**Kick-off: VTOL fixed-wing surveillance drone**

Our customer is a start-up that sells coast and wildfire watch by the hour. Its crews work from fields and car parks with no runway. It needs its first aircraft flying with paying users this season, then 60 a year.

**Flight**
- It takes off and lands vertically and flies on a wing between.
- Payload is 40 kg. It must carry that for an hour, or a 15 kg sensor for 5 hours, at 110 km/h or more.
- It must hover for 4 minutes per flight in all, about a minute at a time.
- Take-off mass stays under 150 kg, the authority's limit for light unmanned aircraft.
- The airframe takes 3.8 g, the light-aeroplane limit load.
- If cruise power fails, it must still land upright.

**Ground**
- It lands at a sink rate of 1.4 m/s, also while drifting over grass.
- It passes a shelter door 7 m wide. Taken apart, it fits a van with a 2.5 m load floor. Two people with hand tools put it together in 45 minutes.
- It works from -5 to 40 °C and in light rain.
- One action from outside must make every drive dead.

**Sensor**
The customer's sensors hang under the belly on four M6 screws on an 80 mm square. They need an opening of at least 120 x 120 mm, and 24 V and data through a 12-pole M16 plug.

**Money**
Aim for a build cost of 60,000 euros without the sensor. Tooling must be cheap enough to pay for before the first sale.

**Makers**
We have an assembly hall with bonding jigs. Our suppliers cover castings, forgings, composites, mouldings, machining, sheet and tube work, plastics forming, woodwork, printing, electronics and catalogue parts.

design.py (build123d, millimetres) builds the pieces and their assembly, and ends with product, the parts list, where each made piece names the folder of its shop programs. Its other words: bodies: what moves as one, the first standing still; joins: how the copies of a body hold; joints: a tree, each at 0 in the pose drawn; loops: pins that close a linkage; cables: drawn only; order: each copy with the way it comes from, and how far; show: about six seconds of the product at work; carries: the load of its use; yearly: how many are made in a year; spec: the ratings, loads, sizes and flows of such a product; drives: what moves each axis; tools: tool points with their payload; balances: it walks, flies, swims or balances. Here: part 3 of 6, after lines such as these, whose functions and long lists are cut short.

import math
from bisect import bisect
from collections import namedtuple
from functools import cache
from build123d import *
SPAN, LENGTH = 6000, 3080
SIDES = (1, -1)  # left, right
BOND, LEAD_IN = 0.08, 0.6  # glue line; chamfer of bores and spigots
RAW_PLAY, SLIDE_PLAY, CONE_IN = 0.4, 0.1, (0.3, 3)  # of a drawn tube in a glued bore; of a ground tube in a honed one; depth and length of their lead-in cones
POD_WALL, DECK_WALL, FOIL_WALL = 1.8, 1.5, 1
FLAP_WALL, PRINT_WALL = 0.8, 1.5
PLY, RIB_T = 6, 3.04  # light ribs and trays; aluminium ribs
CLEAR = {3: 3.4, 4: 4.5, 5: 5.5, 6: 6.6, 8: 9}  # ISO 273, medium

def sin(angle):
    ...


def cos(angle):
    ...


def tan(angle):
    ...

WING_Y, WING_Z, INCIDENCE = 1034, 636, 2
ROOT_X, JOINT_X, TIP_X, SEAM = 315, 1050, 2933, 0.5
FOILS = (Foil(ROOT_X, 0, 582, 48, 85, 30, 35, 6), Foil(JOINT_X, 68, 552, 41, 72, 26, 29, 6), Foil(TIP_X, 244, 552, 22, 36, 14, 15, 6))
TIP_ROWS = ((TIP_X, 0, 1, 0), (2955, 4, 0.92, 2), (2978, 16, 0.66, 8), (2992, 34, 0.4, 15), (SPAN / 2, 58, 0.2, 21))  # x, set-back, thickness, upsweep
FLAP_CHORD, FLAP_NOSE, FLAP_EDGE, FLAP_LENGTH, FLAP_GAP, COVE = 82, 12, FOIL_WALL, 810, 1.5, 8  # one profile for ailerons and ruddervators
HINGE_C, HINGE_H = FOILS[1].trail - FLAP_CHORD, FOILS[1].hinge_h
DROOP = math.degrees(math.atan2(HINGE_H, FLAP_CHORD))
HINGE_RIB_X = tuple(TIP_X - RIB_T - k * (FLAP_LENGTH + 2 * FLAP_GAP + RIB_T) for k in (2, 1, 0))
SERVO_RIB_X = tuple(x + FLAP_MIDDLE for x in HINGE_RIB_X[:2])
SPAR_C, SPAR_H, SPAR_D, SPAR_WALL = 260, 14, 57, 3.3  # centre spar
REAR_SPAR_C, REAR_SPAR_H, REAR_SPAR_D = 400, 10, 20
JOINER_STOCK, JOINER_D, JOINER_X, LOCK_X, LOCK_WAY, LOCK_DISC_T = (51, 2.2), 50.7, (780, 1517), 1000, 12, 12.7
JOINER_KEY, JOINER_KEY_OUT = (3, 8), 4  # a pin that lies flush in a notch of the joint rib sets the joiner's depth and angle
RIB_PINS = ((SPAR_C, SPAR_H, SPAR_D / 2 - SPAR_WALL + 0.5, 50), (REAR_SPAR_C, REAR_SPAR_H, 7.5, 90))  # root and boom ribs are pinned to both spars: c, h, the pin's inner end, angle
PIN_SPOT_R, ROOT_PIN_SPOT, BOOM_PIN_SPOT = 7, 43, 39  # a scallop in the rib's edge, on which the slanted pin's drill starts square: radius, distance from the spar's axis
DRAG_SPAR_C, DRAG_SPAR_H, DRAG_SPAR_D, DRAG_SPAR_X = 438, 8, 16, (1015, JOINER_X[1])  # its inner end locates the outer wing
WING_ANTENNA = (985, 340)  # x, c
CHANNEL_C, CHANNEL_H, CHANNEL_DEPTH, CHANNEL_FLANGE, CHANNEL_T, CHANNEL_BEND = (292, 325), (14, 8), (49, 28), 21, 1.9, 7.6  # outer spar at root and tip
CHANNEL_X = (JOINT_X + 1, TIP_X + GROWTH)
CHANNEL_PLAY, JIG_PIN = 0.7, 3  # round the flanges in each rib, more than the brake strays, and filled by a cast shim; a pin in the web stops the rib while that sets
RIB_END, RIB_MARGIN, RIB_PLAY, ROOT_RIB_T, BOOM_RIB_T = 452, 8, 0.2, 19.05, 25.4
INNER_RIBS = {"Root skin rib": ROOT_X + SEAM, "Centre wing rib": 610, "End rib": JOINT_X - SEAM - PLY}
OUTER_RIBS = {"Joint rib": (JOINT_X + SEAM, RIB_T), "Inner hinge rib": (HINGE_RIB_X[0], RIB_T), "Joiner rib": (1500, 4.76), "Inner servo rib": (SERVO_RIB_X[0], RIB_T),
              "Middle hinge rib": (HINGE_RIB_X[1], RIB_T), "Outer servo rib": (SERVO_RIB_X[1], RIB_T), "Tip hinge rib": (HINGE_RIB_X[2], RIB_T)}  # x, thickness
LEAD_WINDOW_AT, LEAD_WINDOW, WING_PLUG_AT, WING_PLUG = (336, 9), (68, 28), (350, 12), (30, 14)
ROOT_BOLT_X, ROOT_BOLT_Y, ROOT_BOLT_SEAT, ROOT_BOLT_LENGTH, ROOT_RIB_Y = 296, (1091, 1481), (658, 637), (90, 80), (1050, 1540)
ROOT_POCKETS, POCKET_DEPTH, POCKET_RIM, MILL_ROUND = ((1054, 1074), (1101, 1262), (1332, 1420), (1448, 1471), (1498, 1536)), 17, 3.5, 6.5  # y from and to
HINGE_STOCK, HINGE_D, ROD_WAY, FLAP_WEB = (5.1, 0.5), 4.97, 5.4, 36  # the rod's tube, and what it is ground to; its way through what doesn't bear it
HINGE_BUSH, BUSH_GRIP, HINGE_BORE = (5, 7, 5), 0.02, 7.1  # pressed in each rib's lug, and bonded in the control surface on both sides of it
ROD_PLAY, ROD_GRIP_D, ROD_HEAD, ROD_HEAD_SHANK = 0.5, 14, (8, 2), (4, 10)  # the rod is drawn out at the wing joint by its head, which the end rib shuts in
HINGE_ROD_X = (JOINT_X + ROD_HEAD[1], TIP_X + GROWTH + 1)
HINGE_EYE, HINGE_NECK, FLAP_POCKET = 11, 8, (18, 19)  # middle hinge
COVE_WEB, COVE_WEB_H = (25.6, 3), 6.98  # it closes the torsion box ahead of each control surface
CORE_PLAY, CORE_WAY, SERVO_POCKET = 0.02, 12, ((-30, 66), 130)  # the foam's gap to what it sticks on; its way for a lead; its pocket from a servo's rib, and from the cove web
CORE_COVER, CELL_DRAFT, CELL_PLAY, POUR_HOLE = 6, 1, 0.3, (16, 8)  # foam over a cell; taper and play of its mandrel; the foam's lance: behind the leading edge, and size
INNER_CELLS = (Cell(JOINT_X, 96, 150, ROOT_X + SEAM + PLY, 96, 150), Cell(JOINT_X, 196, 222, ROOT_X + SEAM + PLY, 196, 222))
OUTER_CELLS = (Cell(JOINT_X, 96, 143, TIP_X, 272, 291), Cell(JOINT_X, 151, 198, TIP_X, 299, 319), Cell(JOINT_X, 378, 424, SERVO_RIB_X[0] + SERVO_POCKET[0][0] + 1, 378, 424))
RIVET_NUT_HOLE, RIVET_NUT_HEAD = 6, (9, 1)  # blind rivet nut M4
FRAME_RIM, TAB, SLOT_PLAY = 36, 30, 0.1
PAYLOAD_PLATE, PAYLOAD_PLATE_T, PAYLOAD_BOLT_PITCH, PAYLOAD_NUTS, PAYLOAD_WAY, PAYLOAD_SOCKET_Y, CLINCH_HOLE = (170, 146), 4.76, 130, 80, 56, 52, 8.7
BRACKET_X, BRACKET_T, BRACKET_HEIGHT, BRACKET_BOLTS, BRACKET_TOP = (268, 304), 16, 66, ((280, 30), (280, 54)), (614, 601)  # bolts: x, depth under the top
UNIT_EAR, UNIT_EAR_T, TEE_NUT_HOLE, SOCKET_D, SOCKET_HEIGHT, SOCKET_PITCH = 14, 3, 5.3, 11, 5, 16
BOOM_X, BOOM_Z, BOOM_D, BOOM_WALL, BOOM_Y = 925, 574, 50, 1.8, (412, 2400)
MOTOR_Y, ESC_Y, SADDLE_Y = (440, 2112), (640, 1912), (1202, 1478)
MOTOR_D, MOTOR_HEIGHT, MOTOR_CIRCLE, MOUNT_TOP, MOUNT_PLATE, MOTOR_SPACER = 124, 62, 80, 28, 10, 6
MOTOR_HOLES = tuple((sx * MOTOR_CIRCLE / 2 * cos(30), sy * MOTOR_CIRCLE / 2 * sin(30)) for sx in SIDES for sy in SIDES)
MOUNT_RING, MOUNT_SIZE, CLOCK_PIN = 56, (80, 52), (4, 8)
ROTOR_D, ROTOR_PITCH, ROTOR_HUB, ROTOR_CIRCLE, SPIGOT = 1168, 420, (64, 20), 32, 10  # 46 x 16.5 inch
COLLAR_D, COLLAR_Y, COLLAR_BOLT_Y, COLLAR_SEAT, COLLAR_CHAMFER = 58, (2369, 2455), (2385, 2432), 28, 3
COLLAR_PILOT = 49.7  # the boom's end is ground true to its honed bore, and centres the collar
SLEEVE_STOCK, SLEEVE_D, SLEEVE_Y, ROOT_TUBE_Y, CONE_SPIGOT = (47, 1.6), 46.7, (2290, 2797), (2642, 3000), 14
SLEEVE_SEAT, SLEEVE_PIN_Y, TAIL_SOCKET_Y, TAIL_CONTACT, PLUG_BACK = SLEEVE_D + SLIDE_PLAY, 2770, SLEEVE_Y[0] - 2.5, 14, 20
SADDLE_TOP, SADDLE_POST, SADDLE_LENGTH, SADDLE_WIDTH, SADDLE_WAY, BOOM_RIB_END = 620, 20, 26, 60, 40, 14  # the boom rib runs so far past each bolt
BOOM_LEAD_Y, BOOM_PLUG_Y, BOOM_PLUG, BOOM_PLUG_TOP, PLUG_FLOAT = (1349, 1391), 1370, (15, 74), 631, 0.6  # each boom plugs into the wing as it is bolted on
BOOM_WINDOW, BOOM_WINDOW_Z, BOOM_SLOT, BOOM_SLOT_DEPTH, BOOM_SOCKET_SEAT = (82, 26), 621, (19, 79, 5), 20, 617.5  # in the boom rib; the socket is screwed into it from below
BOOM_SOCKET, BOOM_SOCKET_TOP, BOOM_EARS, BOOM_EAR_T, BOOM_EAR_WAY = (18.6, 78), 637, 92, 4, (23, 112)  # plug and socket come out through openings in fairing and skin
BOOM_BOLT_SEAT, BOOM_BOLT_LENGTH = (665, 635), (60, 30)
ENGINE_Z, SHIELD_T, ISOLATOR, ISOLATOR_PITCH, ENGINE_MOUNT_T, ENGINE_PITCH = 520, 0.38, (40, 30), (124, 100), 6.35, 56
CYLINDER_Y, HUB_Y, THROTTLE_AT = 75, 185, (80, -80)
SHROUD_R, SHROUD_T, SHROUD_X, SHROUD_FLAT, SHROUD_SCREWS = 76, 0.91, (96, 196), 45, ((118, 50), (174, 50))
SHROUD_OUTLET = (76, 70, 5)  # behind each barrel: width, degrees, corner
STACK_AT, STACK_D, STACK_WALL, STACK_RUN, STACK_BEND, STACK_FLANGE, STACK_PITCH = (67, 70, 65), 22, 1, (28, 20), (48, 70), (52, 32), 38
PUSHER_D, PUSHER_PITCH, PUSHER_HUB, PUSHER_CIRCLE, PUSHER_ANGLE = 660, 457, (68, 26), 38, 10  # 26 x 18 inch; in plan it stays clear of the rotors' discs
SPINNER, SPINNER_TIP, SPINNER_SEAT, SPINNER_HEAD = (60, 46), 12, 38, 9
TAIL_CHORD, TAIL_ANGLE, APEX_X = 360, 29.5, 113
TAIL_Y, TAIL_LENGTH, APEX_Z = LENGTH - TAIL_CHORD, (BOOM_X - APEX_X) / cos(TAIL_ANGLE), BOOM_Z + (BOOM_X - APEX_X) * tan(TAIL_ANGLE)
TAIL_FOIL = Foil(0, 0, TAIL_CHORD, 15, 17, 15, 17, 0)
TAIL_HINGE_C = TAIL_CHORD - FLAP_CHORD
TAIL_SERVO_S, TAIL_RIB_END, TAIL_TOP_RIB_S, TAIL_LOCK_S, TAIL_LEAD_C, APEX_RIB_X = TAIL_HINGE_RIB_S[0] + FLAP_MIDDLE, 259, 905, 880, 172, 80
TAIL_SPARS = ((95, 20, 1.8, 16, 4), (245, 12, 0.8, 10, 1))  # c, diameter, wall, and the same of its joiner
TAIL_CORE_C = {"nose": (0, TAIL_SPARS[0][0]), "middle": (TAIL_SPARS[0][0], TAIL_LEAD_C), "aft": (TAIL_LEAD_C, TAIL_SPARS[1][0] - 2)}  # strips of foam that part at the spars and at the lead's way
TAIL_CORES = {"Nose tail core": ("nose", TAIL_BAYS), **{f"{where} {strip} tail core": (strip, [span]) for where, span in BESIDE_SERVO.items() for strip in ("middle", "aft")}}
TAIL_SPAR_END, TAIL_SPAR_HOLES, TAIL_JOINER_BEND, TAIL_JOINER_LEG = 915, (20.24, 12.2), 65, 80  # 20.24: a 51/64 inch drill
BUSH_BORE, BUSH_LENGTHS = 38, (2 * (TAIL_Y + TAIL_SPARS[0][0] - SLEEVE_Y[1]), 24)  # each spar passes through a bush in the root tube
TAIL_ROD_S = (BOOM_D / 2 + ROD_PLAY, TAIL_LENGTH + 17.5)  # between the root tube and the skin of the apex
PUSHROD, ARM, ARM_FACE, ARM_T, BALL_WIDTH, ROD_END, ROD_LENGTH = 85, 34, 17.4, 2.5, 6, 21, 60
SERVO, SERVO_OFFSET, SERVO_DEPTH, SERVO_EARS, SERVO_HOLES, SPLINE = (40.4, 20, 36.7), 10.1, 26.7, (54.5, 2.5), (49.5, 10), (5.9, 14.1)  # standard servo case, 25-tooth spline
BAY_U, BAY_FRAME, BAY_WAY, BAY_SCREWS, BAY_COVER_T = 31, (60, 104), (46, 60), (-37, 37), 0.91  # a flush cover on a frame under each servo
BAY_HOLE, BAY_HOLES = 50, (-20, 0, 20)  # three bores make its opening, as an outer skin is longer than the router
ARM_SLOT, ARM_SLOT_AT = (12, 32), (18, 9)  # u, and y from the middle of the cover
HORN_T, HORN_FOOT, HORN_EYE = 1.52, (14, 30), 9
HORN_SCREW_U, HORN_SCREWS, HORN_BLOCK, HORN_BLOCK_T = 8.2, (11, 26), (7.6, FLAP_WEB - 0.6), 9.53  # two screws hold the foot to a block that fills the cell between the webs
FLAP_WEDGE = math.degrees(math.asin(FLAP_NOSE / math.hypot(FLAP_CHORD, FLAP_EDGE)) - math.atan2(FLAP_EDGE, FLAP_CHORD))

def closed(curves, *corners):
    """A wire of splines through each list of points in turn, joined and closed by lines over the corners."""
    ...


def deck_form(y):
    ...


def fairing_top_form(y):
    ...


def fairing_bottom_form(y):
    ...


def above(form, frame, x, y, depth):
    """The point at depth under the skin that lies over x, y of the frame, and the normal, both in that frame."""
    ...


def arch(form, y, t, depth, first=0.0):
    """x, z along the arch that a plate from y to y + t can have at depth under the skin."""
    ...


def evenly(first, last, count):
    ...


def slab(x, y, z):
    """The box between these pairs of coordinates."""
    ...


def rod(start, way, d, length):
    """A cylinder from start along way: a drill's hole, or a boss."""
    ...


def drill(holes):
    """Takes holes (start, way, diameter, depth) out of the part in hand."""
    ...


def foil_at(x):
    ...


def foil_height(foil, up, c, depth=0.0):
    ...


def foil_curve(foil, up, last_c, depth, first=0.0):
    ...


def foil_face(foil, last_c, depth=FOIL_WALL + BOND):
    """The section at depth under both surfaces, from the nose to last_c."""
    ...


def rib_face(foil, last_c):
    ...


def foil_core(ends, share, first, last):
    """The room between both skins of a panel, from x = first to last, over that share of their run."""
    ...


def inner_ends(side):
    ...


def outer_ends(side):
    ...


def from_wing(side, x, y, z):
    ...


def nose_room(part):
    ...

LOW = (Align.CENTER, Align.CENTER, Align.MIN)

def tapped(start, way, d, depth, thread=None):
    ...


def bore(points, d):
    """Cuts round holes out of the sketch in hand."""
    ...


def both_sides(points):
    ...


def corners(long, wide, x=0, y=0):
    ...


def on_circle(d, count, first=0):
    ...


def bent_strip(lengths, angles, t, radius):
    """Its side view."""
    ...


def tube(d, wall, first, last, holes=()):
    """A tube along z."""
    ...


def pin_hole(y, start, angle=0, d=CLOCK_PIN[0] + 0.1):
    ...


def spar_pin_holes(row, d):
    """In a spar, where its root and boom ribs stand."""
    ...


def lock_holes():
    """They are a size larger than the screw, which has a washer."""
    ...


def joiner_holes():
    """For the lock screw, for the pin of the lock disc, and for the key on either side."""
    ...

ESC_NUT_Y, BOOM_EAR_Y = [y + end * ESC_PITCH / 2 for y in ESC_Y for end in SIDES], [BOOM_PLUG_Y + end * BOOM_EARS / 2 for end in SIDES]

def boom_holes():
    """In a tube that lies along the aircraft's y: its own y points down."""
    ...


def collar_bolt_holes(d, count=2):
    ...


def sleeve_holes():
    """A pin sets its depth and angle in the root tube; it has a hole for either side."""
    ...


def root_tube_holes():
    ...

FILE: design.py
def tail_spar(row, holes=()):
    """It passes both walls of its bush, and stops on the far wall of the root tube."""
    _, d, wall, *_ = TAIL_SPARS[row]
    return Tube(d, wall, round(BOND - math.sqrt(SLEEVE_SEAT ** 2 - d ** 2) / 2, 1), TAIL_SPAR_END, holes)


def tail_lock_hole():
    return [((0, -TAIL_SPARS[0][1] / 2, TAIL_LOCK_S), (0, 1, 0), CLEAR[4], 6)]


# A tube that slides into another is ground to outside; seats are honed bores or ground pilots: size, mouth and end
Tube = namedtuple("Tube", "d wall first last holes outside seats", defaults=[(), None, ()])
TUBES = {"Centre spar": Tube(SPAR_D, SPAR_WALL, SEAM - JOINT_X, JOINT_X - SEAM, lock_holes() + spar_pin_holes(0, SPAR_D),
                             seats=[(JOINER_D + SLIDE_PLAY, side * (JOINT_X - SEAM), side * (JOINER_X[0] - 5)) for side in SIDES]),
         "Rear spar": Tube(REAR_SPAR_D, 1.5, SEAM - JOINT_X, JOINT_X - SEAM, spar_pin_holes(1, REAR_SPAR_D)),
         "Wing joiner": Tube(*JOINER_STOCK, 0, JOINER_X[1] - JOINER_X[0], joiner_holes(), JOINER_D),
         "Drag spar": Tube(DRAG_SPAR_D, 1, 0, DRAG_SPAR_X[1] - DRAG_SPAR_X[0], outside=DRAG_SPAR_D - SLIDE_PLAY),
         "Aileron hinge rod": Tube(*HINGE_STOCK, *HINGE_ROD_X, seats=[(HINGE_D, *HINGE_ROD_X[::-1])]),
         "Tail hinge rod": Tube(*HINGE_STOCK, *TAIL_ROD_S, outside=HINGE_D),
         "Boom tube": Tube(BOOM_D, BOOM_WALL, *BOOM_Y, boom_holes(), seats=[(SLEEVE_SEAT, BOOM_Y[1], TAIL_SOCKET_Y - PLUG_BACK), (COLLAR_PILOT, BOOM_Y[1], COLLAR_Y[0] - SEAM)]),
         "Tail sleeve": Tube(*SLEEVE_STOCK, *SLEEVE_Y, sleeve_holes(), SLEEVE_D),
         "Tail root tube": Tube(BOOM_D, BOOM_WALL, *ROOT_TUBE_Y, root_tube_holes(), seats=[(SLEEVE_SEAT, end, sum(ROOT_TUBE_Y) / 2) for end in ROOT_TUBE_Y]),
         "Front tail spar": tail_spar(0, tail_lock_hole()), "Rear tail spar": tail_spar(1)}


def ground_faces(stock):
    """Each is a line in r, z that starts with its lead-in cone, and whether it is a bore."""
    deep, long = CONE_IN
    faces = [(*seat, 1 if seat[0] < stock.d - stock.wall else -1) for seat in stock.seats] + [(stock.outside, stock.first, stock.last, -1)] * bool(stock.outside)
    return [([(d / 2 + way * deep, mouth), (d / 2, mouth + math.copysign(long, end - mouth)), (d / 2, end)], way > 0) for d, mouth, end, way in faces]


@cache
def make_tube(name):
    stock = TUBES[name]
    blank = tube(*stock[:4])
    cuts = [turned([*line, *((0 if inside else stock.d, z) for _, z in (line[-1], line[0]))]) for line, inside in ground_faces(stock)]
    with BuildPart() as part:
        add(blank)
        for cut in cuts:
            add(cut, mode=Mode.SUBTRACT)
        if stock.holes:
            drill(stock.holes)
    return part.part


def light_holes(foil, first, last):
    """c, h and size of the round lightening holes in a rib, as large as its depth allows."""
    c, holes = first, []
    while True:
        low, high = (foil_height(foil, up, c + 12, FOIL_WALL) for up in (-1, 1))
        d = min(round(high - low) - 2 * RIB_MARGIN, last - c)
        if d < 14:
            return holes
        holes.append((c + d / 2, round((low + high) / 2), d))
        c += d + RIB_MARGIN


def lighten(holes):
    for c, h, d in holes:
        bore([(c, h)], d)


def cell_corners(cell, x):
    """c and h round a cell at x. Its mandrel is straight, and nowhere larger than at the mouth."""
    def spanned(x, front, back):
        return [complex(c, foil_height(foil_at(x), up, c, FOIL_WALL + CORE_COVER)) for c, up in ((front, -1), (back, -1), (back, 1), (front, 1))]

    mouth = spanned(*cell[:3])
    end = spanned(*cell[3:]) if cell.end > cell.mouth else mouth
    end = [p + CELL_DRAFT * way for p, way in zip(end, (1 + 1j, -1 + 1j, -1 - 1j, 1 - 1j))]
    return [a + (b - a) * (x - cell.mouth) / (cell.end - cell.mouth) for a, b in zip(mouth, end)]


def cell_section(cell, x):
    face = Face(Wire.make_polygon([(p.real, p.imag) for p in cell_corners(cell, x)]))
    return face.fillet_2d(MILL_ROUND, face.vertices())


def cell_windows(cells, x, t):
    """In a rib from x to x + t, for the mandrels that pass it."""
    passing = [cell for cell in cells if min(cell.mouth, cell.end) < x + t / 2 < max(cell.mouth, cell.end)]
    return [Face(cell_section(cell, x + t / 2).outer_wire().offset_2d(CELL_PLAY + t * abs(cell.end_front - cell.front) / abs(cell.end - cell.mouth) / 2)) for cell in passing]


def pour_hole(x):
    """c, h and size. These holes lie in line, for the lance that brings the foam and for the air that it drives out."""
    foil, (behind, d) = foil_at(x), POUR_HOLE
    return foil.lead + behind, sum(foil_height(foil, up, foil.lead + behind, FOIL_WALL) for up in (-1, 1)) / 2, d


def spar_holes(frame=Pos()):
    bore([frame * Pos(SPAR_C, SPAR_H)], SPAR_D + RAW_PLAY)
    bore([frame * Pos(REAR_SPAR_C, REAR_SPAR_H)], REAR_SPAR_D + RIB_PLAY)


def lead_window(frame=Pos()):
    with Locations(frame * Pos(LEAD_WINDOW_AT)):
        RectangleRounded(*LEAD_WINDOW, 7, mode=Mode.SUBTRACT)


def plug_window():
    with Locations(WING_PLUG_AT):
        RectangleRounded(WING_PLUG[0] + RIB_PLAY, WING_PLUG[1] + RIB_PLAY, 2, mode=Mode.SUBTRACT)


@cache
def make_inner_rib(name):
    foil = foil_at(INNER_RIBS[name] + PLY)
    outline, windows = rib_face(foil, foil.trail - 22), cell_windows(INNER_CELLS, INNER_RIBS[name], PLY)
    with BuildPart() as rib:
        with BuildSketch():
            add(outline)
            spar_holes()
            lighten([pour_hole(INNER_RIBS[name] + PLY / 2)])
            if windows:
                add(windows, mode=Mode.SUBTRACT)
            else:
                lighten(light_holes(foil, foil.lead + 34, SPAR_C - SPAR_D / 2 - 14))
            if name == "End rib":
                plug_window()
                bore([(DRAG_SPAR_C, DRAG_SPAR_H)], DRAG_SPAR_D + RAW_PLAY)
            else:
                lead_window()
        extrude(amount=PLY)
    return rib.part


WING_SIDE = Pos(WING_Y, WING_Z) * Rot(0, 0, -INCIDENCE)  # c, h as y, z of the aircraft


def bolt_seats(ys, seats, t):
    """Plumb counterbores for M8."""
    return [((y, z + 22, t / 2), (0, -1, 0), 14, 22) for y, z in zip(ys, seats)]


def bolt_ways(ys, seats, feet, t):
    return [((y, z, t / 2), (0, -1, 0), 8.5, z - foot + 4) for y, z, foot in zip(ys, seats, feet)]


def rib_pin_holes(t):
    """From a rib's top edge to each spar."""
    places = [(WING_SIDE * Pos(c, h) * Rot(0, 0, angle), r, start) for (c, h, r, angle), start in zip(RIB_PINS, (50, 30))]
    return [((place * Pos(start, 0, t / 2)).position, (place * Pos(-1, 0)).position - place.position, CLOCK_PIN[0] + 0.1, round(start - r + 2)) for place, r, start in places]


def pin_spot(distance):
    c, h, _, angle = RIB_PINS[0]
    with Locations(WING_SIDE * Pos(c, h) * Rot(0, 0, angle) * Pos(distance + PIN_SPOT_R, 0)):
        Circle(PIN_SPOT_R, mode=Mode.SUBTRACT)


def root_rib_seats():
    return bolt_seats(ROOT_BOLT_Y, ROOT_BOLT_SEAT, ROOT_RIB_T)


def boom_rib_seats():
    return bolt_seats(SADDLE_Y, BOOM_BOLT_SEAT, BOOM_RIB_T)


def root_rib_holes():
    return bolt_ways(ROOT_BOLT_Y, ROOT_BOLT_SEAT, BRACKET_TOP, ROOT_RIB_T) + rib_pin_holes(ROOT_RIB_T)


def boom_rib_holes():
    ears = [tapped((y, BOOM_SOCKET_SEAT, BOOM_RIB_T / 2), (0, 1, 0), 3, 11, 8.5) for y in BOOM_EAR_Y]
    return bolt_ways(SADDLE_Y, BOOM_BOLT_SEAT, (SADDLE_TOP, SADDLE_TOP), BOOM_RIB_T) + rib_pin_holes(BOOM_RIB_T) + ears


def root_rib_face(inset=0):
    """In the aircraft's y and z. Its top carries the deck; its feet stand on the wing brackets."""
    top = [(y, above(deck_form, Plane.XY, ROOT_BOLT_X + ROOT_RIB_T / 2, y, DECK_WALL + 2 * BOND)[0].Z - inset, 0) for y in evenly(*ROOT_RIB_Y[::-1], 24)]
    high, low = (z + inset for z in BRACKET_TOP)
    face = Face(closed([top], (ROOT_RIB_Y[0], high, 0), (1130, high, 0), (1230, low, 0), (ROOT_RIB_Y[1], low, 0)))
    return face.fillet_2d(20, [face.vertices().sort_by_distance((1130, high))[0]])


def root_rib_outline():
    face = root_rib_face()
    with BuildSketch() as outline:
        add(face)
        spar_holes(WING_SIDE)
        pin_spot(ROOT_PIN_SPOT)
        lead_window(WING_SIDE)
    return outline.sketch


def root_rib_pockets():
    """They leave a web and two flanges between the bolts and the spars."""
    inside = root_rib_face(POCKET_RIM)
    pockets = [(inside & Face(Wire.make_polygon([(a, 0), (b, 0), (b, 800), (a, 800)]))).face() for a, b in ROOT_POCKETS]
    return [pocket.fillet_2d(MILL_ROUND, [v for v in pocket.vertices() if min(abs(v.X - y) for y in ends) < 0.01]) for pocket, ends in zip(pockets, ROOT_POCKETS)]


@cache
def make_root_rib():
    pockets = [Solid.extrude(pocket.moved(Pos(0, 0, ROOT_RIB_T)), (0, 0, -POCKET_DEPTH)) for pocket in root_rib_pockets()]
    with BuildPart() as rib:
        extrude(root_rib_outline(), ROOT_RIB_T, dir=(0, 0, 1))
        add(pockets, mode=Mode.SUBTRACT)
        drill(root_rib_seats() + root_rib_holes())
    return rib.part


BOOM_RIB_Y = (SADDLE_Y[0] - BOOM_RIB_END, SADDLE_Y[1] + BOOM_RIB_END)


def boom_rib_outline():
    """In the aircraft's y and z, with a level seat for each saddle and for the socket."""
    face = foil_face(foil_at(BOOM_X + BOOM_RIB_T / 2), HINGE_C).moved(WING_SIDE)
    windows = [window.moved(WING_SIDE) for window in cell_windows(INNER_CELLS[1:], BOOM_X - BOOM_RIB_T / 2, BOOM_RIB_T)]
    with BuildSketch() as outline:
        add(face)
        with Locations((sum(BOOM_RIB_Y) / 2, WING_Z)):
            Rectangle(BOOM_RIB_Y[1] - BOOM_RIB_Y[0], 200, mode=Mode.INTERSECT)
        spar_holes(WING_SIDE)
        pin_spot(BOOM_PIN_SPOT)
        add(windows, mode=Mode.SUBTRACT)
        with Locations((BOOM_PLUG_Y, BOOM_WINDOW_Z + BOOM_WINDOW[1] / 2)):
            RectangleRounded(*BOOM_WINDOW, MILL_ROUND, mode=Mode.SUBTRACT)
        with Locations(*((y, SADDLE_TOP - 15) for y in SADDLE_Y)):
            RectangleRounded(SADDLE_LENGTH + 16, 30, MILL_ROUND, mode=Mode.SUBTRACT)
        with Locations((BOOM_PLUG_Y, BOOM_SOCKET_SEAT - 15)):
            RectangleRounded(BOOM_EARS + 24, 30, MILL_ROUND, mode=Mode.SUBTRACT)
    return outline.sketch


@cache
def make_boom_rib():
    with BuildPart() as rib:
        extrude(boom_rib_outline(), BOOM_RIB_T, dir=(0, 0, 1))
        with BuildSketch(Plane((BOOM_PLUG_Y, BOOM_WINDOW_Z + MILL_ROUND, BOOM_RIB_T / 2), (0, 0, 1), (0, -1, 0))):  # the socket comes up through this slot
            RectangleRounded(*BOOM_SLOT)
        extrude(amount=BOOM_SLOT_DEPTH, mode=Mode.SUBTRACT)
        drill(boom_rib_seats() + boom_rib_holes())
    return rib.part


def channel_at(x):
    """c of the outer spar's web, h of its middle, and its depth."""
    share = (x - CHANNEL_X[0]) / (CHANNEL_X[1] - CHANNEL_X[0])
    return [a + (b - a) * share for a, b in (CHANNEL_C, CHANNEL_H, CHANNEL_DEPTH)]


CHANNEL_RUN = Vector(CHANNEL_X[1] - CHANNEL_X[0], CHANNEL_C[1] - CHANNEL_C[0], CHANNEL_H[1] - CHANNEL_H[0])


def channel_section(depth, flange, radius):
    """x aft from the web."""
    with BuildSketch() as section:
        Rectangle(flange, depth, align=(Align.MIN, Align.CENTER))
        fillet(section.vertices().group_by(Axis.X)[0], radius)
    return section.sketch


def outer_spar_holes():
    """In the web, just inboard of each rib but the first."""
    runs = [(x - CHANNEL_X[0]) * CHANNEL_RUN.length / CHANNEL_RUN.X - JIG_PIN / 2 for x, _ in list(OUTER_RIBS.values())[1:]]
    return [((run, 0, 0), (0, 1, 0), JIG_PIN, CHANNEL_T + 2) for run in runs]


@cache
def make_outer_spar():
    outer = [channel_section(depth, CHANNEL_FLANGE, CHANNEL_BEND + CHANNEL_T) for depth in CHANNEL_DEPTH]
    inner = [channel_section(depth - 2 * CHANNEL_T, CHANNEL_FLANGE, CHANNEL_BEND).moved(Pos(CHANNEL_T, 0)) for depth in CHANNEL_DEPTH]
    with BuildPart() as spar:
        for sections, mode in ((outer, Mode.ADD), (inner, Mode.SUBTRACT)):
            loft([section.moved(Plane.YZ.offset(x).location) for section, x in zip(sections, (0, CHANNEL_RUN.length))], ruled=True, mode=mode)
        drill(outer_spar_holes())
    return spar.part


def servo_seat(c, h, angle):
    """The middle of a servo's case in its rib, from the hinge that it works."""
    return Pos(c, h) * Rot(0, 0, angle) * Pos(-PUSHROD - SERVO_OFFSET, 0)


def servo_window(seat):
    with Locations(seat):
        Rectangle(SERVO[0] + 0.5, SERVO[1] + 0.5, mode=Mode.SUBTRACT)


def servo_holes(seat, t=RIB_T):
    return [tapped((seat * Pos(x, y, t)).position, (0, 0, -1), 3, t + 3, t + 1.5) for x, y in corners(*SERVO_HOLES)]


def hinge_lug(foil):
    """The end of a hinge rib, which stands between the control surfaces and is flush with them."""
    start = foil.trail - FLAP_CHORD - COVE + 2.3
    Polygon((start, foil_height(foil, -1, start)), (foil.trail, -FLAP_EDGE), (foil.trail, FLAP_EDGE), (start, foil_height(foil, 1, start)), align=None)


def middle_lug(first, hinge, h):
    """The end of a servo's rib reaches through the cove web into the nose of the control surface."""
    with Locations((hinge, h)):
        Rectangle(hinge - first + 1, HINGE_NECK, align=(Align.MAX, Align.CENTER))
        Circle(HINGE_EYE / 2)


def bush_seat(c, h):
    return (c, h, RIB_T), (0, 0, -1), HINGE_BUSH[1], RIB_T + 5, {"ream": HINGE_BUSH[1]}


WING_SERVO, TAIL_SERVO = servo_seat(HINGE_C, HINGE_H, -DROOP), servo_seat(TAIL_HINGE_C, 0, 0)


def outer_rib_holes(name):
    x = OUTER_RIBS[name][0]
    return servo_holes(WING_SERVO) * (x in SERVO_RIB_X) + [bush_seat(HINGE_C, HINGE_H)] * (x in HINGE_RIB_X + SERVO_RIB_X)


def spar_window(x, play):
    """The web lies on its front edge, and the flanges have that play."""
    c, h, depth = channel_at(x)
    return channel_section(depth + 2 * play, CHANNEL_FLANGE + RIB_PLAY + play, CHANNEL_BEND + CHANNEL_T).moved(Pos(c - RIB_PLAY / 2, h))


@cache
def make_outer_rib(name):
    x, t = OUTER_RIBS[name]
    foil, holes, joined = foil_at(x + t), outer_rib_holes(name), x < JOINER_X[1]
    outline, windows = rib_face(foil, HINGE_C if x in HINGE_RIB_X else RIB_END), [spar_window(x, CHANNEL_PLAY), *cell_windows(OUTER_CELLS, x, t)]
    with BuildPart() as rib:
        with BuildSketch():
            add(outline)
            add(windows, mode=Mode.SUBTRACT)
            lighten([pour_hole(x + t / 2)])
            if joined:
                bore([(DRAG_SPAR_C, DRAG_SPAR_H)], DRAG_SPAR_D + RIB_PLAY)
                bore([(SPAR_C, SPAR_H)], JOINER_D + RIB_PLAY)
            if x in HINGE_RIB_X:
                hinge_lug(foil)
            if x in SERVO_RIB_X:
                middle_lug(RIB_END, HINGE_C, HINGE_H)
                servo_window(WING_SERVO)
            if name == "Joint rib":
                plug_window()
                with Locations((SPAR_C - JOINER_D / 2, SPAR_H)):
                    Rectangle(2 * JOINER_KEY_OUT + 1, JOINER_KEY[0] + SLOT_PLAY, mode=Mode.SUBTRACT)
            if name == "Middle hinge rib":
                lighten(light_holes(foil, channel_at(x)[0] + CHANNEL_FLANGE + 12, DRAG_SPAR_C - DRAG_SPAR_D))
        extrude(amount=t)
        if holes:
            drill(holes)
    return rib.part


@cache
def make_spar_shim(name):
    """Epoxy that is cast between a rib and the spar's flanges. Outboard of the joiner the spar is waxed, so that these ribs slide on it as the skins grow and shrink."""
    x, t = OUTER_RIBS[name]
    window, spar, (c, h, _) = spar_window(x, CHANNEL_PLAY - CORE_PLAY), spar_window(x, RIB_PLAY / 4), channel_at(x)
    with BuildPart() as shim:
        with BuildSketch():
            add(window)
            add(spar, mode=Mode.SUBTRACT)
            with Locations((c, h)):
                Rectangle(CHANNEL_BEND, 2 * CHANNEL_DEPTH[0], mode=Mode.SUBTRACT)
        extrude(amount=t)
    return shim.part


@cache
def make_cove_web():
    with BuildPart() as web:
        with BuildSketch():
            Rectangle(FLAP_LENGTH + 2 * FLAP_GAP - RIB_PLAY, COVE_WEB[0])
            Rectangle(RIB_T + 2 * RIB_PLAY, HINGE_EYE + 2 * (COVE_WEB_H - HINGE_H + RIB_PLAY), mode=Mode.SUBTRACT)
        extrude(amount=COVE_WEB[1])
    return web.part


def bay_frame_holes():
    return [tapped((0, y, RIB_T), (0, 0, -1), 3, RIB_T + 3, RIB_T + 1.5) for y in BAY_SCREWS]


@cache
def make_servo_frame():
    with BuildPart() as frame:
        with BuildSketch():
            RectangleRounded(*BAY_FRAME, 3)
            RectangleRounded(*BAY_WAY, 3, mode=Mode.SUBTRACT)
        extrude(amount=RIB_T)
        drill(bay_frame_holes())
    return frame.part


@cache
def make_servo_cover():
    with BuildPart() as cover:
        with BuildSketch():
            with Locations(*((0, y) for y in BAY_HOLES)):
                Circle(BAY_HOLE / 2 - SEAM)
            bore([(0, y) for y in BAY_SCREWS], CLEAR[3])
            with Locations((ARM_SLOT_AT[0] - BAY_U, ARM_SLOT_AT[1])):
                RectangleRounded(*ARM_SLOT, 2, mode=Mode.SUBTRACT)
        extrude(amount=BAY_COVER_T)
    return cover.part


# ---------------------------------------------------------------- Foam cores
# Each is poured between its skins while these are held in the jig, by a lance that is drawn back through the ribs' noses. The cells are formed by straight, waxed,
# tapered mandrels, which lie in the ribs' windows and are drawn out at the field joint once the foam has set.
# Card boxes and sleeves, which stay in and aren't drawn, keep the foam from servos, plugs, leads and the inside of the outer spar

def rib_room(x, t, holes):
    """The room of a rib, whose holes the foam fills."""
    return slab((x - BOND, x + t + BOND), (-20, 700), (-100, 100)) - [rod((x - 1, c, h), (1, 0, 0), d - RIB_PLAY, t + 2) for c, h, d in holes]


def spar_room(c, h, d, first, last):
    return rod((first, c, h), (1, 0, 0), d + RIB_PLAY, last - first)


def servo_room(x, cove):
    (inboard, outboard), long = SERVO_POCKET
    return slab((x + inboard, x + outboard), (cove - long, cove + 1), (-100, 100))


def cell_room(cell):
    return Solid.make_loft([cell_section(cell, x).outer_wire().moved(Plane.YZ.offset(x).location) for x in (cell.mouth, cell.end)], ruled=True)


def poured(core, rooms, side=1):
    with BuildPart() as foam:
        add(core)
        for room in rooms:
            add(room, mode=Mode.SUBTRACT)
        if side < 0:
            mirror(about=Plane.YZ, mode=Mode.REPLACE)
    return foam.part


def make_inner_core(side):
    root, middle, end = INNER_RIBS.values()
    (c, h), (wide, high), half = LEAD_WINDOW_AT, LEAD_WINDOW, BOOM_RIB_T / 2 + BOND
    front, back = (from_wing(1, BOOM_X, y, z).Y for y, z in zip(BOOM_RIB_Y, (WING_Z + 50, WING_Z - 30)))
    rooms = [nose_room("inner"), rib_room(middle, PLY, [pour_hole(middle + PLY / 2)]), slab((BOOM_X - half, BOOM_X + half), (front - BOND, back + BOND), (-100, 100)),
             spar_room(SPAR_C, SPAR_H, SPAR_D, root, JOINT_X), spar_room(REAR_SPAR_C, REAR_SPAR_H, REAR_SPAR_D, root, JOINT_X),
             spar_room(DRAG_SPAR_C, DRAG_SPAR_H, DRAG_SPAR_D + 2, DRAG_SPAR_X[0] - 5, JOINT_X), slab((root, JOINT_X), (c - wide / 2, c + wide / 2), (h - high / 2 - 3, h + high / 2 + 1)),
             *(rod((x, at, -40), (0, 0, 1), CORE_WAY, 40) for x, at in ((LOCK_X, SPAR_C), WING_ANTENNA)), *(cell_room(cell) for cell in INNER_CELLS)]
    return poured(foil_core(inner_ends(1), 0.93, root + PLY + BOND, end - BOND), rooms, side)


def make_outer_core(side):
    (root, _), *ribs, (tip, _) = OUTER_RIBS.values()
    ends = [(x, *channel_at(x)) for x in (JOINT_X, TIP_X)]
    channel = Solid.make_loft([Wire.make_polygon([(x, u, v) for u, v in (corners(CHANNEL_FLANGE + RAW_PLAY, depth + RIB_PLAY, c + CHANNEL_FLANGE / 2, h)[k] for k in (0, 1, 3, 2))])
                               for x, c, h, depth in ends], ruled=True)
    leads = [slab(run, (channel_at(run[1])[0] + CORE_WAY, WING_PLUG_AT[0] + 22), (0, 2 * CORE_WAY)) for run in ((root, 1210), *((x - 140, x) for x in SERVO_RIB_X))]
    rooms = [nose_room("outer"), slab((JOINT_X, TIP_X), (RIB_END, 700), (-100, 100)), *(rib_room(x, t, [pour_hole(x + t / 2)]) for x, t in ribs), channel, *leads,
             *(cell_room(cell) for cell in OUTER_CELLS), *(servo_room(x, RIB_END) for x in SERVO_RIB_X),
             spar_room(SPAR_C, SPAR_H, JOINER_D, root, JOINER_X[1] + SEAM), spar_room(DRAG_SPAR_C, DRAG_SPAR_H, DRAG_SPAR_D, root, DRAG_SPAR_X[1] + SEAM)]
    return poured(foil_core(outer_ends(1), 0.85, root + RIB_T + BOND, tip - BOND), rooms, side)


def tail_core_section(strip):
    face, (front, back) = rib_face(TAIL_FOIL, TAIL_RIB_END), TAIL_CORE_C[strip]
    with BuildSketch() as section:
        add(face)
        with Locations(((front + back) / 2, 0)):
            Rectangle(back - front - SEAM, 100, mode=Mode.INTERSECT)
        for c, d in (*(spar[:2] for spar in TAIL_SPARS), (TAIL_LEAD_C, CORE_WAY)):
            bore([(c, 0)], d + RAW_PLAY)
    return section.sketch


@cache
def make_tail_core(name):
    """The tail's section is even, so that its cores aren't poured, but sawn from profiles."""
    strip, ((first, last), *_) = TAIL_CORES[name]
    with BuildPart() as foam:
        extrude(tail_core_section(strip), last - first, dir=(0, 0, 1))
    return foam.part


# ---------------------------------------------------------------- Trailing edges and tips

def wedge(radius, last):
    """A round nose on the hinge, and sides that fall to the trailing edge."""
    end = (radius - last * sin(FLAP_WEDGE)) / cos(FLAP_WEDGE)
    x, y = radius * sin(FLAP_WEDGE), radius * cos(FLAP_WEDGE)
    with BuildSketch() as section:
        with BuildLine():
            ThreePointArc((x, y), (-radius, 0), (x, -y))
            Polyline((x, -y), (last, -end), (last, end), (x, y))
        make_face()
    return section.sketch


def flap_section():
    outside, inside = wedge(FLAP_NOSE, FLAP_CHORD), wedge(FLAP_NOSE - FLAP_WALL, FLAP_CHORD - 4)
    with BuildSketch() as section:
        add(outside)
        add(inside, mode=Mode.SUBTRACT)
        for x in (0, FLAP_WEB):
            with Locations((x, 0)):
                Rectangle(FLAP_WALL, 2 * (FLAP_NOSE - FLAP_WALL / 2 - x * tan(FLAP_WEDGE)))
        Circle(HINGE_BORE / 2 + FLAP_WALL)
        Circle(HINGE_BORE / 2, mode=Mode.SUBTRACT)
    return section.sketch


def under_flap(along, depth, z):
    """The point at depth under a control surface's lower side, so far along it from the nose, and the way in."""
    inward = Vector(-sin(FLAP_WEDGE), cos(FLAP_WEDGE))
    return Vector(along * cos(FLAP_WEDGE), along * sin(FLAP_WEDGE), z) + inward * (depth - FLAP_NOSE), inward


def flap_holes():
    """The pocket of the middle hinge, and holes for a horn of either hand; the spare pair drains it."""
    return [((-FLAP_NOSE, 0, 0), (1, 0, 0), *FLAP_POCKET), *((*under_flap(along, 0, hand * (RIB_T / 2 + HORN_SCREW_U)), CLEAR[3], 3) for hand in SIDES for along in HORN_SCREWS)]


@cache
def make_control_surface():
    with BuildPart() as flap:
        extrude(flap_section(), FLAP_LENGTH / 2, both=True)
        drill(flap_holes())
    return flap.part


def horn_block_holes():
    return [tapped(*under_flap(along, FLAP_WALL + BOND, HORN_BLOCK_T / 2), 3, 12, 9.5) for along in HORN_SCREWS]


@cache
def make_horn_block():
    """It is slid into the control surface and bonded to both walls"""
    front, back = ((x, (FLAP_NOSE - FLAP_WALL - BOND - x * sin(FLAP_WEDGE)) / cos(FLAP_WEDGE)) for x in HORN_BLOCK)
    with BuildPart() as block:
        with BuildSketch():
            Polygon((front[0], -front[1]), (back[0], -back[1]), back, front, align=None)
        extrude(amount=HORN_BLOCK_T)
        drill(horn_block_holes())
    return block.part


FILLET_X = (JOINT_X + SEAM, HINGE_RIB_X[0] - 0.1)


@cache
def make_trailing_edge():
    """The fixed edge inboard of the ailerons; a tongue lies between the skins."""
    foil, step = FOILS[1], HINGE_C - COVE + 0.2

    def section(first, last, depth):
        Polygon(*((c, foil_height(foil, up, c, depth)) for c, up in ((first, -1), (last, -1), (last, 1), (first, 1))), align=None)

    length = FILLET_X[1] - FILLET_X[0]
    with BuildPart() as edge:
        with BuildSketch():
            section(step, foil.trail, 0)
            section(RIB_END + 0.3, step + 1, FOIL_WALL + 0.12)
        extrude(amount=length)
        for first, last in zip(evenly(0, length - 2, 4), evenly(0, length - 2, 4)[1:]):
            with BuildSketch(Plane.XY.offset(first + 2)):
                section(RIB_END - 1, foil.trail - 26, PRINT_WALL + 0.4)
            extrude(amount=last - first - 2, mode=Mode.SUBTRACT)
        ends = [((HINGE_C, HINGE_H, 0), (0, 0, 1)), ((HINGE_C, HINGE_H, length), (0, 0, -1))]  # either may take the head of the hinge rod
        add([rod(*end, ROD_GRIP_D + 2 * PRINT_WALL, ROD_HEAD[1] + 2) for end in ends])
        add([rod(*ends[0], ROD_WAY + RIB_PLAY, length), *(rod(*end, ROD_GRIP_D, ROD_HEAD[1]) for end in ends)], mode=Mode.SUBTRACT)
    return edge.part

def tip_body(side, rows, depth):
    sections = []
    for x, back, thick, sweep in rows:
        root = FOILS[2]
        lower, upper = ([(side * (x - TIP_X), root.lead + back + (p.real - root.lead) * (1 - back / (root.trail - root.lead)),
                          sweep + p.imag * thick - up * depth * (1 - thick) * min(k / 3, 1))
                         for k, p in enumerate(foil_curve(root, up, root.trail - 18 * depth, depth))] for up in (-1, 1))
        sections.append(closed([upper[::-1], lower]))
    return Solid.make_loft(sections)


@cache
def make_tip_cap(side):
    hollow = tip_body(side, ((TIP_X - 1, *TIP_ROWS[0][1:]), *TIP_ROWS[1:3]), PRINT_WALL)
    with BuildPart() as cap:
        add(tip_body(side, TIP_ROWS, 0))
        add(hollow, mode=Mode.SUBTRACT)
    return cap.part


def horn_web():
    """y aft along the surface from where it leaves the nose, z up from it."""
    eye = (-ARM * sin(FLAP_WEDGE), FLAP_NOSE + BOND - ARM * cos(FLAP_WEDGE))
    with BuildSketch() as web:
        with BuildLine():
            Polyline((0, -4 * HORN_T), (0, -2 * HORN_T), (HORN_FOOT[1], -2 * HORN_T), (HORN_FOOT[1], -4 * HORN_T))
            rim = CenterArc(eye, HORN_EYE / 2, 165, 135)
            Line((0, -4 * HORN_T), rim @ 0)
            Line(rim @ 1, (HORN_FOOT[1], -4 * HORN_T))
        make_face()
        bore([eye], 3.1)
    return web.sketch


def horn_holes(hand):
    return [((hand * (HORN_SCREW_U - ARM_FACE), along, 0), (0, 0, -1), CLEAR[3], HORN_T + 2) for along in HORN_SCREWS]


@cache
def make_horn(hand):
    web, foot = horn_web(), bent_strip((HORN_FOOT[0] - 2 * HORN_T, HORN_T), (-90,), HORN_T, HORN_T)
    with BuildPart() as horn:
        with BuildSketch(Plane.XZ):
            add(foot.moved(Pos(-HORN_FOOT[0], -HORN_T)))
        extrude(amount=-HORN_FOOT[1])
        with BuildSketch(Plane.YZ):
            add(web)
        extrude(amount=-HORN_T)
        drill(horn_holes(1))
        if hand < 0:
            mirror(about=Plane.YZ, mode=Mode.REPLACE)
    return horn.part


# ---------------------------------------------------------------- Booms

def mount_outline():
    with BuildSketch() as outline:
        Circle(MOUNT_RING / 2)
        with Locations((0, MOUNT_TOP - MOUNT_PLATE / 2)):
            RectangleRounded(MOUNT_SIZE[0], MOUNT_PLATE, 2)
        with Locations((0, 12)):
            Rectangle(MOUNT_RING, 24)
        fillet([v for v in outline.vertices() if abs(abs(v.X) - MOUNT_RING / 2) < 0.01 and v.Y > 1], 6.5)
        Circle((BOOM_D + RAW_PLAY) / 2, mode=Mode.SUBTRACT)
    return outline.sketch


def mount_seats():
    return [((x, MOUNT_TOP - MOUNT_PLATE - 8, y), (0, 1, 0), 9.5, 8) for x, y in MOTOR_HOLES]


def mount_holes():
    return [pin_hole(0, MOUNT_RING / 2), *(((x, MOUNT_TOP, y), (0, -1, 0), CLEAR[5], MOUNT_PLATE + 2.5) for x, y in MOTOR_HOLES)]


def lead_in(part):
    """Chamfers both ends of the bore that the boom goes through."""
    chamfer([edge for edge in part.edges().filter_by(GeomType.CIRCLE) if abs(2 * edge.radius - BOOM_D - RAW_PLAY) < 0.01], LEAD_IN)


@cache
def make_motor_mount():
    with BuildPart() as mount:
        extrude(mount_outline(), MOUNT_SIZE[1] / 2, both=True)
        lead_in(mount)
        drill(mount_seats() + mount_holes())
    return mount.part


def saddle_outline():
    halves = [[(x, z - BOOM_Z, 0) for x, z, _ in arch(form, SADDLE_Y[0], 0, FOIL_WALL + BOND, 0.02)] for form in (fairing_top_form, fairing_bottom_form)]
    face = Face(closed([halves[0], halves[1][::-1]]))
    with BuildSketch() as outline:
        add(face)
        Rectangle(SADDLE_WIDTH, 2 * SADDLE_WIDTH, mode=Mode.INTERSECT)
        Rectangle(SADDLE_POST, SADDLE_TOP - BOOM_Z, align=(Align.CENTER, Align.MIN))
        fillet([v for v in outline.vertices() if abs(abs(v.X) - SADDLE_POST / 2) < 0.01 and v.Y < SADDLE_TOP - BOOM_Z - 1], 5)
        Circle((BOOM_D + RAW_PLAY) / 2, mode=Mode.SUBTRACT)
    return outline.sketch


def saddle_holes():
    return [pin_hole(0, SADDLE_WIDTH / 2), tapped((0, SADDLE_TOP - BOOM_Z, 0), (0, -1, 0), 8, 26, 24)]


@cache
def make_saddle():
    with BuildPart() as saddle:
        extrude(saddle_outline(), SADDLE_LENGTH / 2, both=True)
        lead_in(saddle)
        drill(saddle_holes())
    return saddle.part


def turned(points):
    """The solid that a half section in r, z sweeps round z."""
    with BuildPart() as part:
        with BuildSketch(Plane.XZ):
            Polygon(*points, align=None)
        revolve(axis=Axis.Z)
    return part.part


def collar_seats(side):
    return [((side * (COLLAR_SEAT + 3), 0, y - COLLAR_Y[0]), (-side, 0, 0), 15, 3) for y in COLLAR_BOLT_Y]


def collar_holes():
    return [((x, y, z - COLLAR_Y[0]), *rest) for (x, y, z), *rest in collar_bolt_holes(COLLAR_D)]


COLLAR_BORES = (COLLAR_PILOT + SLIDE_PLAY, BOOM_Y[1] - COLLAR_Y[0], SLEEVE_D + 3 * SLIDE_PLAY)  # on the boom, its depth, on the sleeve


@cache
def make_collar():
    wide, depth, narrow = COLLAR_BORES
    with BuildPart() as collar:
        Cylinder(COLLAR_D / 2, COLLAR_Y[1] - COLLAR_Y[0], align=LOW)
        chamfer(collar.faces().sort_by(Axis.Z)[-1].edges(), COLLAR_CHAMFER)
        Cylinder(narrow / 2, COLLAR_Y[1] - COLLAR_Y[0], align=LOW, mode=Mode.SUBTRACT)
        Cylinder(wide / 2, depth, align=LOW, mode=Mode.SUBTRACT)
        chamfer([collar.faces().sort_by(Axis.Z)[end].inner_wires()[0].edge() for end in (0, -1)], LEAD_IN)
        drill(collar_seats(1) + collar_seats(-1) + collar_holes())
    return collar.part


def clamp_plate(d, holes):
    with BuildPart() as plate:
        with BuildSketch():
            Circle(d / 2)
            bore([(0, 0)], SPIGOT + 0.3)
            bore(holes, CLEAR[5])
        extrude(amount=RIB_T)
    return plate.part


ROTOR_BOLTS, PUSHER_BOLTS = on_circle(ROTOR_CIRCLE, 4, 45), on_circle(PUSHER_CIRCLE, 6, 30)


@cache
def make_rotor_plate():
    return clamp_plate(48, ROTOR_BOLTS)


# ---------------------------------------------------------------- Tail

def tail_rib_holes(kind):
    return servo_holes(TAIL_SERVO) * (kind == "servo") + [bush_seat(TAIL_HINGE_C, 0)] * (kind in ("servo", "hinge"))


@cache
def make_tail_rib(kind):
    holes, outline = tail_rib_holes(kind), rib_face(TAIL_FOIL, {"hinge": TAIL_HINGE_C, "servo": TAIL_RIB_END}.get(kind, TAIL_CHORD - 24))
    with BuildPart() as rib:
        with BuildSketch():
            add(outline)
            for c, d, _, joiner, _ in TAIL_SPARS:
                if kind == "apex":
                    with Locations((c, -15)):
                        SlotCenterToCenter(30, joiner + RIB_PLAY, rotation=90, mode=Mode.SUBTRACT)
                else:
                    bore([(c, 0)], d + RIB_PLAY)
            if kind == "servo":
                middle_lug(TAIL_RIB_END, TAIL_HINGE_C, 0)
                servo_window(TAIL_SERVO)
            else:
                with Locations((TAIL_LEAD_C, 0)):
                    SlotOverall(100, 16, mode=Mode.SUBTRACT)
            if kind == "hinge":
                hinge_lug(TAIL_FOIL)
            if kind == "top":
                bore([(TAIL_HINGE_C, 0)], ROD_WAY)
        extrude(amount=RIB_T)
        if holes:
            drill(holes)
    return rib.part


def bush_holes(row):
    return [((SLEEVE_D / 2, 0, 0), (-1, 0, 0), TAIL_SPAR_HOLES[row], SLEEVE_D + 8)]


@cache
def make_tail_bush(row):
    with BuildPart() as bush:
        Cylinder(SLEEVE_D / 2, BUSH_LENGTHS[row])
        chamfer(bush.edges().filter_by(GeomType.CIRCLE), LEAD_IN)
        Cylinder(BUSH_BORE / 2, BUSH_LENGTHS[row], mode=Mode.SUBTRACT)
        drill(bush_holes(row))
    return bush.part


def joiner_lock_holes():
    down = TAIL_LENGTH - TAIL_LOCK_S
    r = TAIL_SPARS[0][3] / 2
    return [tapped((side * (APEX_X + down * cos(TAIL_ANGLE) - r * sin(TAIL_ANGLE)), 0, -down * sin(TAIL_ANGLE) - r * cos(TAIL_ANGLE)),
                   (side * sin(TAIL_ANGLE), 0, cos(TAIL_ANGLE)), 4, 9, 7) for side in SIDES]


def piped(path, d, wall):
    with BuildPart() as pipe:
        with BuildSketch(Plane(path @ 0, z_dir=path % 0)):
            Circle(d / 2)
            Circle(d / 2 - wall, mode=Mode.SUBTRACT)
        sweep(path=path)
    return pipe.part


@cache
def make_tail_joiner(row):
    x, z = APEX_X + TAIL_JOINER_LEG * cos(TAIL_ANGLE), -TAIL_JOINER_LEG * sin(TAIL_ANGLE)
    with BuildLine(Plane.XZ) as path:
        FilletPolyline((-x, z), (-APEX_X, 0), (APEX_X, 0), (x, z), radius=TAIL_JOINER_BEND)
    pipe = piped(path.wire(), *TAIL_SPARS[row][3:])
    with BuildPart() as joiner:
        add(pipe)
        if row == 0:
            drill(joiner_lock_holes())
    return joiner.part


def ogive(d, length, tip):
    """The radius of an arc that leaves a cylinder of d smoothly and comes down to tip."""
    fall = (d - tip) / 2
    return (length ** 2 + fall ** 2) / (2 * fall)


CONE = (BOOM_D, LENGTH - ROOT_TUBE_Y[1], 8)  # across, long, across the tip
CONE_SPIGOT_D = SLEEVE_SEAT - 0.3


def nose_cone(d, length, tip):
    with BuildPart() as cone:
        with BuildSketch(Plane.XZ):
            with BuildLine():
                Polyline((tip / 2, length), (0, length), (0, 0), (d / 2, 0))
                RadiusArc((d / 2, 0), (tip / 2, length), -ogive(d, length, tip))
            make_face()
        revolve(axis=Axis.Z)
    return cone.part


@cache
def make_tail_cone():
    way = CONE_SPIGOT_D - 2 * PRINT_WALL
    outside, hollow = nose_cone(*CONE), nose_cone(way, CONE[1] - 2 * PRINT_WALL, CONE[2] / 2)
    with BuildPart() as cone:
        add(outside)
        add(rod((0, 0, 0), (0, 0, -1), CONE_SPIGOT_D, CONE_SPIGOT))
        chamfer(cone.faces().sort_by(Axis.Z)[0].edges(), LEAD_IN)
        add(hollow, mode=Mode.SUBTRACT)
        drill([((0, 0, 0), (0, 0, -1), way, CONE_SPIGOT)])
    return cone.part


# ---------------------------------------------------------------- Round the engine

THROTTLE_SERVO = servo_seat(0, THROTTLE_AT[1], 180)


@cache
def make_engine_mount():
    """x as in the aircraft, y up from the crankshaft; its lug carries the throttle servo"""
    with BuildPart() as mount:
        with BuildSketch() as outline:
            Rectangle(ISOLATOR_PITCH[0] + 24, ISOLATOR_PITCH[1] + 24)
            with Locations((PUSHROD + 4, THROTTLE_AT[1] + 4)):
                Rectangle(82, 42)
            fillet(outline.vertices(), 6)
            bore(corners(*ISOLATOR_PITCH), CLEAR[8])
            bore(corners(ENGINE_PITCH, ENGINE_PITCH), CLEAR[6])
            bore([(0, 0)], 44)
            lighten([*((0, up * 44, 26) for up in SIDES), *((side * 55, 0, 28) for side in SIDES)])
            servo_window(THROTTLE_SERVO)
        extrude(amount=ENGINE_MOUNT_T)
        drill(servo_holes(THROTTLE_SERVO, ENGINE_MOUNT_T))
    return mount.part


SHROUD_BENDS = ((SHROUD_FLAT, SHROUD_FLAT), (180,))
SHROUD_HOLES = [(y - CYLINDER_Y + SHROUD_FLAT, x - sum(SHROUD_X) / 2) for x, y in SHROUD_SCREWS]


@cache
def make_shroud():
    """It holds the air in the fins round the back of the barrel, and lets it out toward the pusher."""
    profile, (wide, angle, corner) = bent_strip(*SHROUD_BENDS, SHROUD_T, SHROUD_R), SHROUD_OUTLET
    with BuildPart() as shroud:
        with BuildSketch(Plane.XZ):
            add(profile)
        extrude(amount=(SHROUD_X[1] - SHROUD_X[0]) / 2, both=True)
        with BuildSketch(Plane.XZ), Locations((SHROUD_FLAT, SHROUD_R + SHROUD_T)):
            Polygon((0, 0), *((2 * SHROUD_R, up * 2 * SHROUD_R * tan(angle / 2)) for up in (-1, 1)), align=None)
        extrude(amount=wide / 2, both=True, mode=Mode.SUBTRACT)
        fillet([edge for edge in shroud.edges(Select.LAST) if edge.length < 2 * SHROUD_T], corner)
        drill([((x, y, -1), (0, 0, 1), CLEAR[4], 2 * SHROUD_R + 4) for x, y in SHROUD_HOLES])
    return shroud.part


@cache
def make_stack():
    with BuildLine(Plane.YZ) as path:
        Line((0, 0), (0, STACK_RUN[0]))
        JernArc((0, STACK_RUN[0]), (0, 1), STACK_BEND[0], -STACK_BEND[1])
        PolarLine((STACK_BEND[0] * (1 - cos(STACK_BEND[1])), STACK_RUN[0] + STACK_BEND[0] * sin(STACK_BEND[1])), STACK_RUN[1], 90 - STACK_BEND[1])
    return piped(path.wire(), STACK_D, STACK_WALL)


@cache
def make_stack_flange():
    with BuildPart() as flange:
        with BuildSketch():
            SlotOverall(*STACK_FLANGE)
            bore([(0, 0)], STACK_D + 0.2)
            bore(both_sides([(STACK_PITCH / 2, 0)]), CLEAR[5])
        extrude(amount=RIB_T)
    return flange.part


@cache
def make_pusher_plate():
    return clamp_plate(SPINNER[0], PUSHER_BOLTS)


SPINNER_BORES = ((50, 12), (34, 26))  # over the bolt heads


@cache
def make_spinner():
    outside = nose_cone(*SPINNER, SPINNER_TIP)
    with BuildPart() as spinner:
        add(outside)
        drill([((0, 0, 0), (0, 0, 1), d, depth) for d, depth in (*SPINNER_BORES, (CLEAR[5], SPINNER[1]))])
        drill([((0, 0, SPINNER_SEAT), (0, 0, 1), SPINNER_HEAD, SPINNER[1])])
    return spinner.part


# ---------------------------------------------------------------- Standard parts

CAP_HEADS = {3: (5.5, 2.5), 4: (7, 3), 5: (8.5, 4), 6: (10, 5), 8: (13, 6)}  # ISO 4762: head, key
BUTTON_HEADS = {3: (5.7, 1.65, 2), 4: (7.6, 2.2, 2.5), 6: (10.5, 3.3, 4), 8: (14, 4.4, 5)}  # ISO 7380: head, height, key
LOCK_NUTS = {3: (5.5, 4), 6: (10, 7)}  # ISO 10511: flats, height
WASHERS = {5: (5.3, 10), 6: (6.4, 12), 8: (8.4, 16)}  # ISO 7089
WASHER_T, SMALL_WASHER_T, LARGE_WASHER, WAVE_WASHER_T, LOCK_WASHER = 1.6, 1, (8.4, 24, 2), 0.5, (5.1, 9.2, 1.2)  # ISO 7089 M6 and M5; ISO 7093 M8; DIN 137; DIN 127 M5


def hexagon(flats, z, height, mode=Mode.ADD):
    add(Solid.extrude(Face(Wire.make_polygon([(x, y, z) for x, y in on_circle(flats / cos(30), 6)])), (0, 0, height)), mode=mode)


def shank(d, length):
    tip = min(0.12 * d, 0.6)
    return [(0, -length), (d / 2 - tip, -length), (d / 2, tip - length), (d / 2, 0)]


@cache
def make_cap_screw(d, length):
    head, key = CAP_HEADS[d]
    blank = turned([*shank(d, length), (head / 2, 0), (head / 2, 0.9 * d), (head / 2 - 0.08 * d, d), (0, d)])
    with BuildPart() as screw:
        add(blank)
        hexagon(key, 0.45 * d, d, Mode.SUBTRACT)
    return screw.part


@cache
def make_button_screw(d, length):
    head, high, key = BUTTON_HEADS[d]
    with BuildPart() as screw:
        with BuildSketch(Plane.XZ):
            with BuildLine():
                Polyline((0.62 * key, high), (0, high), *shank(d, length), (head / 2, 0), (head / 2, 0.15 * high))
                RadiusArc((head / 2, 0.15 * high), (0.62 * key, high), -0.6 * head)
            make_face()
        revolve(axis=Axis.Z)
        hexagon(key, 0.35 * high, high, Mode.SUBTRACT)
    return screw.part


@cache
def make_nut(d, flats, height, collar=0):
    with BuildPart() as nut:
        hexagon(flats, 0, height - collar)
        if collar:
            Cylinder(0.45 * flats, height, align=LOW)
        Cylinder(d / 2, height, align=LOW, mode=Mode.SUBTRACT)
    return nut.part


def make_lock_nut(d):
    flats, height = LOCK_NUTS[d]
    return make_nut(d, flats, height, 0.26 * height)


@cache
def make_ring(inside, outside, height):
    """A washer or a spacer."""
    return tube(outside, (outside - inside) / 2, 0, height)


@cache
def make_lock_washer():
    inside, outside, t = LOCK_WASHER
    ring = make_ring(inside, outside, t)
    with BuildPart() as washer:
        add(ring)
        with Locations(Location((outside / 2, 0, t / 2), (30, 0, 0))):
            Box(outside / 2, 0.3, 4 * t, mode=Mode.SUBTRACT)
    return washer.part


RIVET_NUT_THREAD = ((0, 0, -5.5), (0, 0, -1), 4, 4.5)


@cache
def make_rivet_nut():
    """It is drawn before its neck is folded"""
    r, (head, t) = RIVET_NUT_HOLE / 2 - 0.05, RIVET_NUT_HEAD
    return turned([(2, -10), (r - 0.4, -10), (r, -9.6), (r, 0), (head / 2, 0), (head / 2, t), (2.35, t), (2.35, -5.5), (2, -5.5)])


TEE_NUT = (15, 1.1, 6)  # DIN 1624 M4 x 6: flange, its thickness, height


@cache
def make_tee_nut():
    """Its four prongs, which are driven into the plywood, aren't drawn"""
    (flange, t, height), r = TEE_NUT, TEE_NUT_HOLE / 2
    return turned([(2, t - height), (r, t - height), (r, 0), (flange / 2, 0), (flange / 2, t), (2, t)])


CLINCH_NUT = (11, 4, 0.9)  # self-clinching nut M6: across, high, shank


@cache
def make_clinch_nut():
    """The plate's metal is pressed into a groove in its shank, which isn't drawn"""
    (d, high, shank), r = CLINCH_NUT, CLINCH_HOLE / 2
    return turned([(3, -shank), (r, -shank), (r, 0), (d / 2, 0), (d / 2, high), (3, high)])


@cache
def make_pin(d, first, last):
    with BuildPart() as pin:
        add(rod((0, 0, first), (0, 0, 1), d, last - first))
        chamfer(pin.edges().filter_by(GeomType.CIRCLE), 0.1 * d)
    return pin.part


@cache
def make_rod_head():
    (head, high), (d, long) = ROD_HEAD, ROD_HEAD_SHANK
    return turned([(0, -high), (head / 2, -high), (head / 2, 0), (d / 2, 0), (d / 2, long - 0.3), (d / 2 - 0.3, long), (0, long)])


@cache
def make_hinge_bush():
    inside, outside, long = HINGE_BUSH
    with BuildPart() as bush:
        Cylinder((outside + BUSH_GRIP) / 2, long)
        Cylinder(inside / 2, long, mode=Mode.SUBTRACT)
        chamfer(bush.edges().filter_by(GeomType.CIRCLE), 0.2)
    return bush.part


@cache
def make_post(d, height, thread, depth):
    """A rubber mount with a tapped hole in each end."""
    with BuildPart() as post:
        Cylinder(d / 2, height, align=LOW)
        drill([((0, 0, 0), (0, 0, 1), thread, depth), ((0, 0, height), (0, 0, -1), thread, depth)])
    return post.part


EYE, EYE_WIDTH, BALL, ROD_END_THREAD = 12, 4.5, 7.94, 10  # female rod end M3
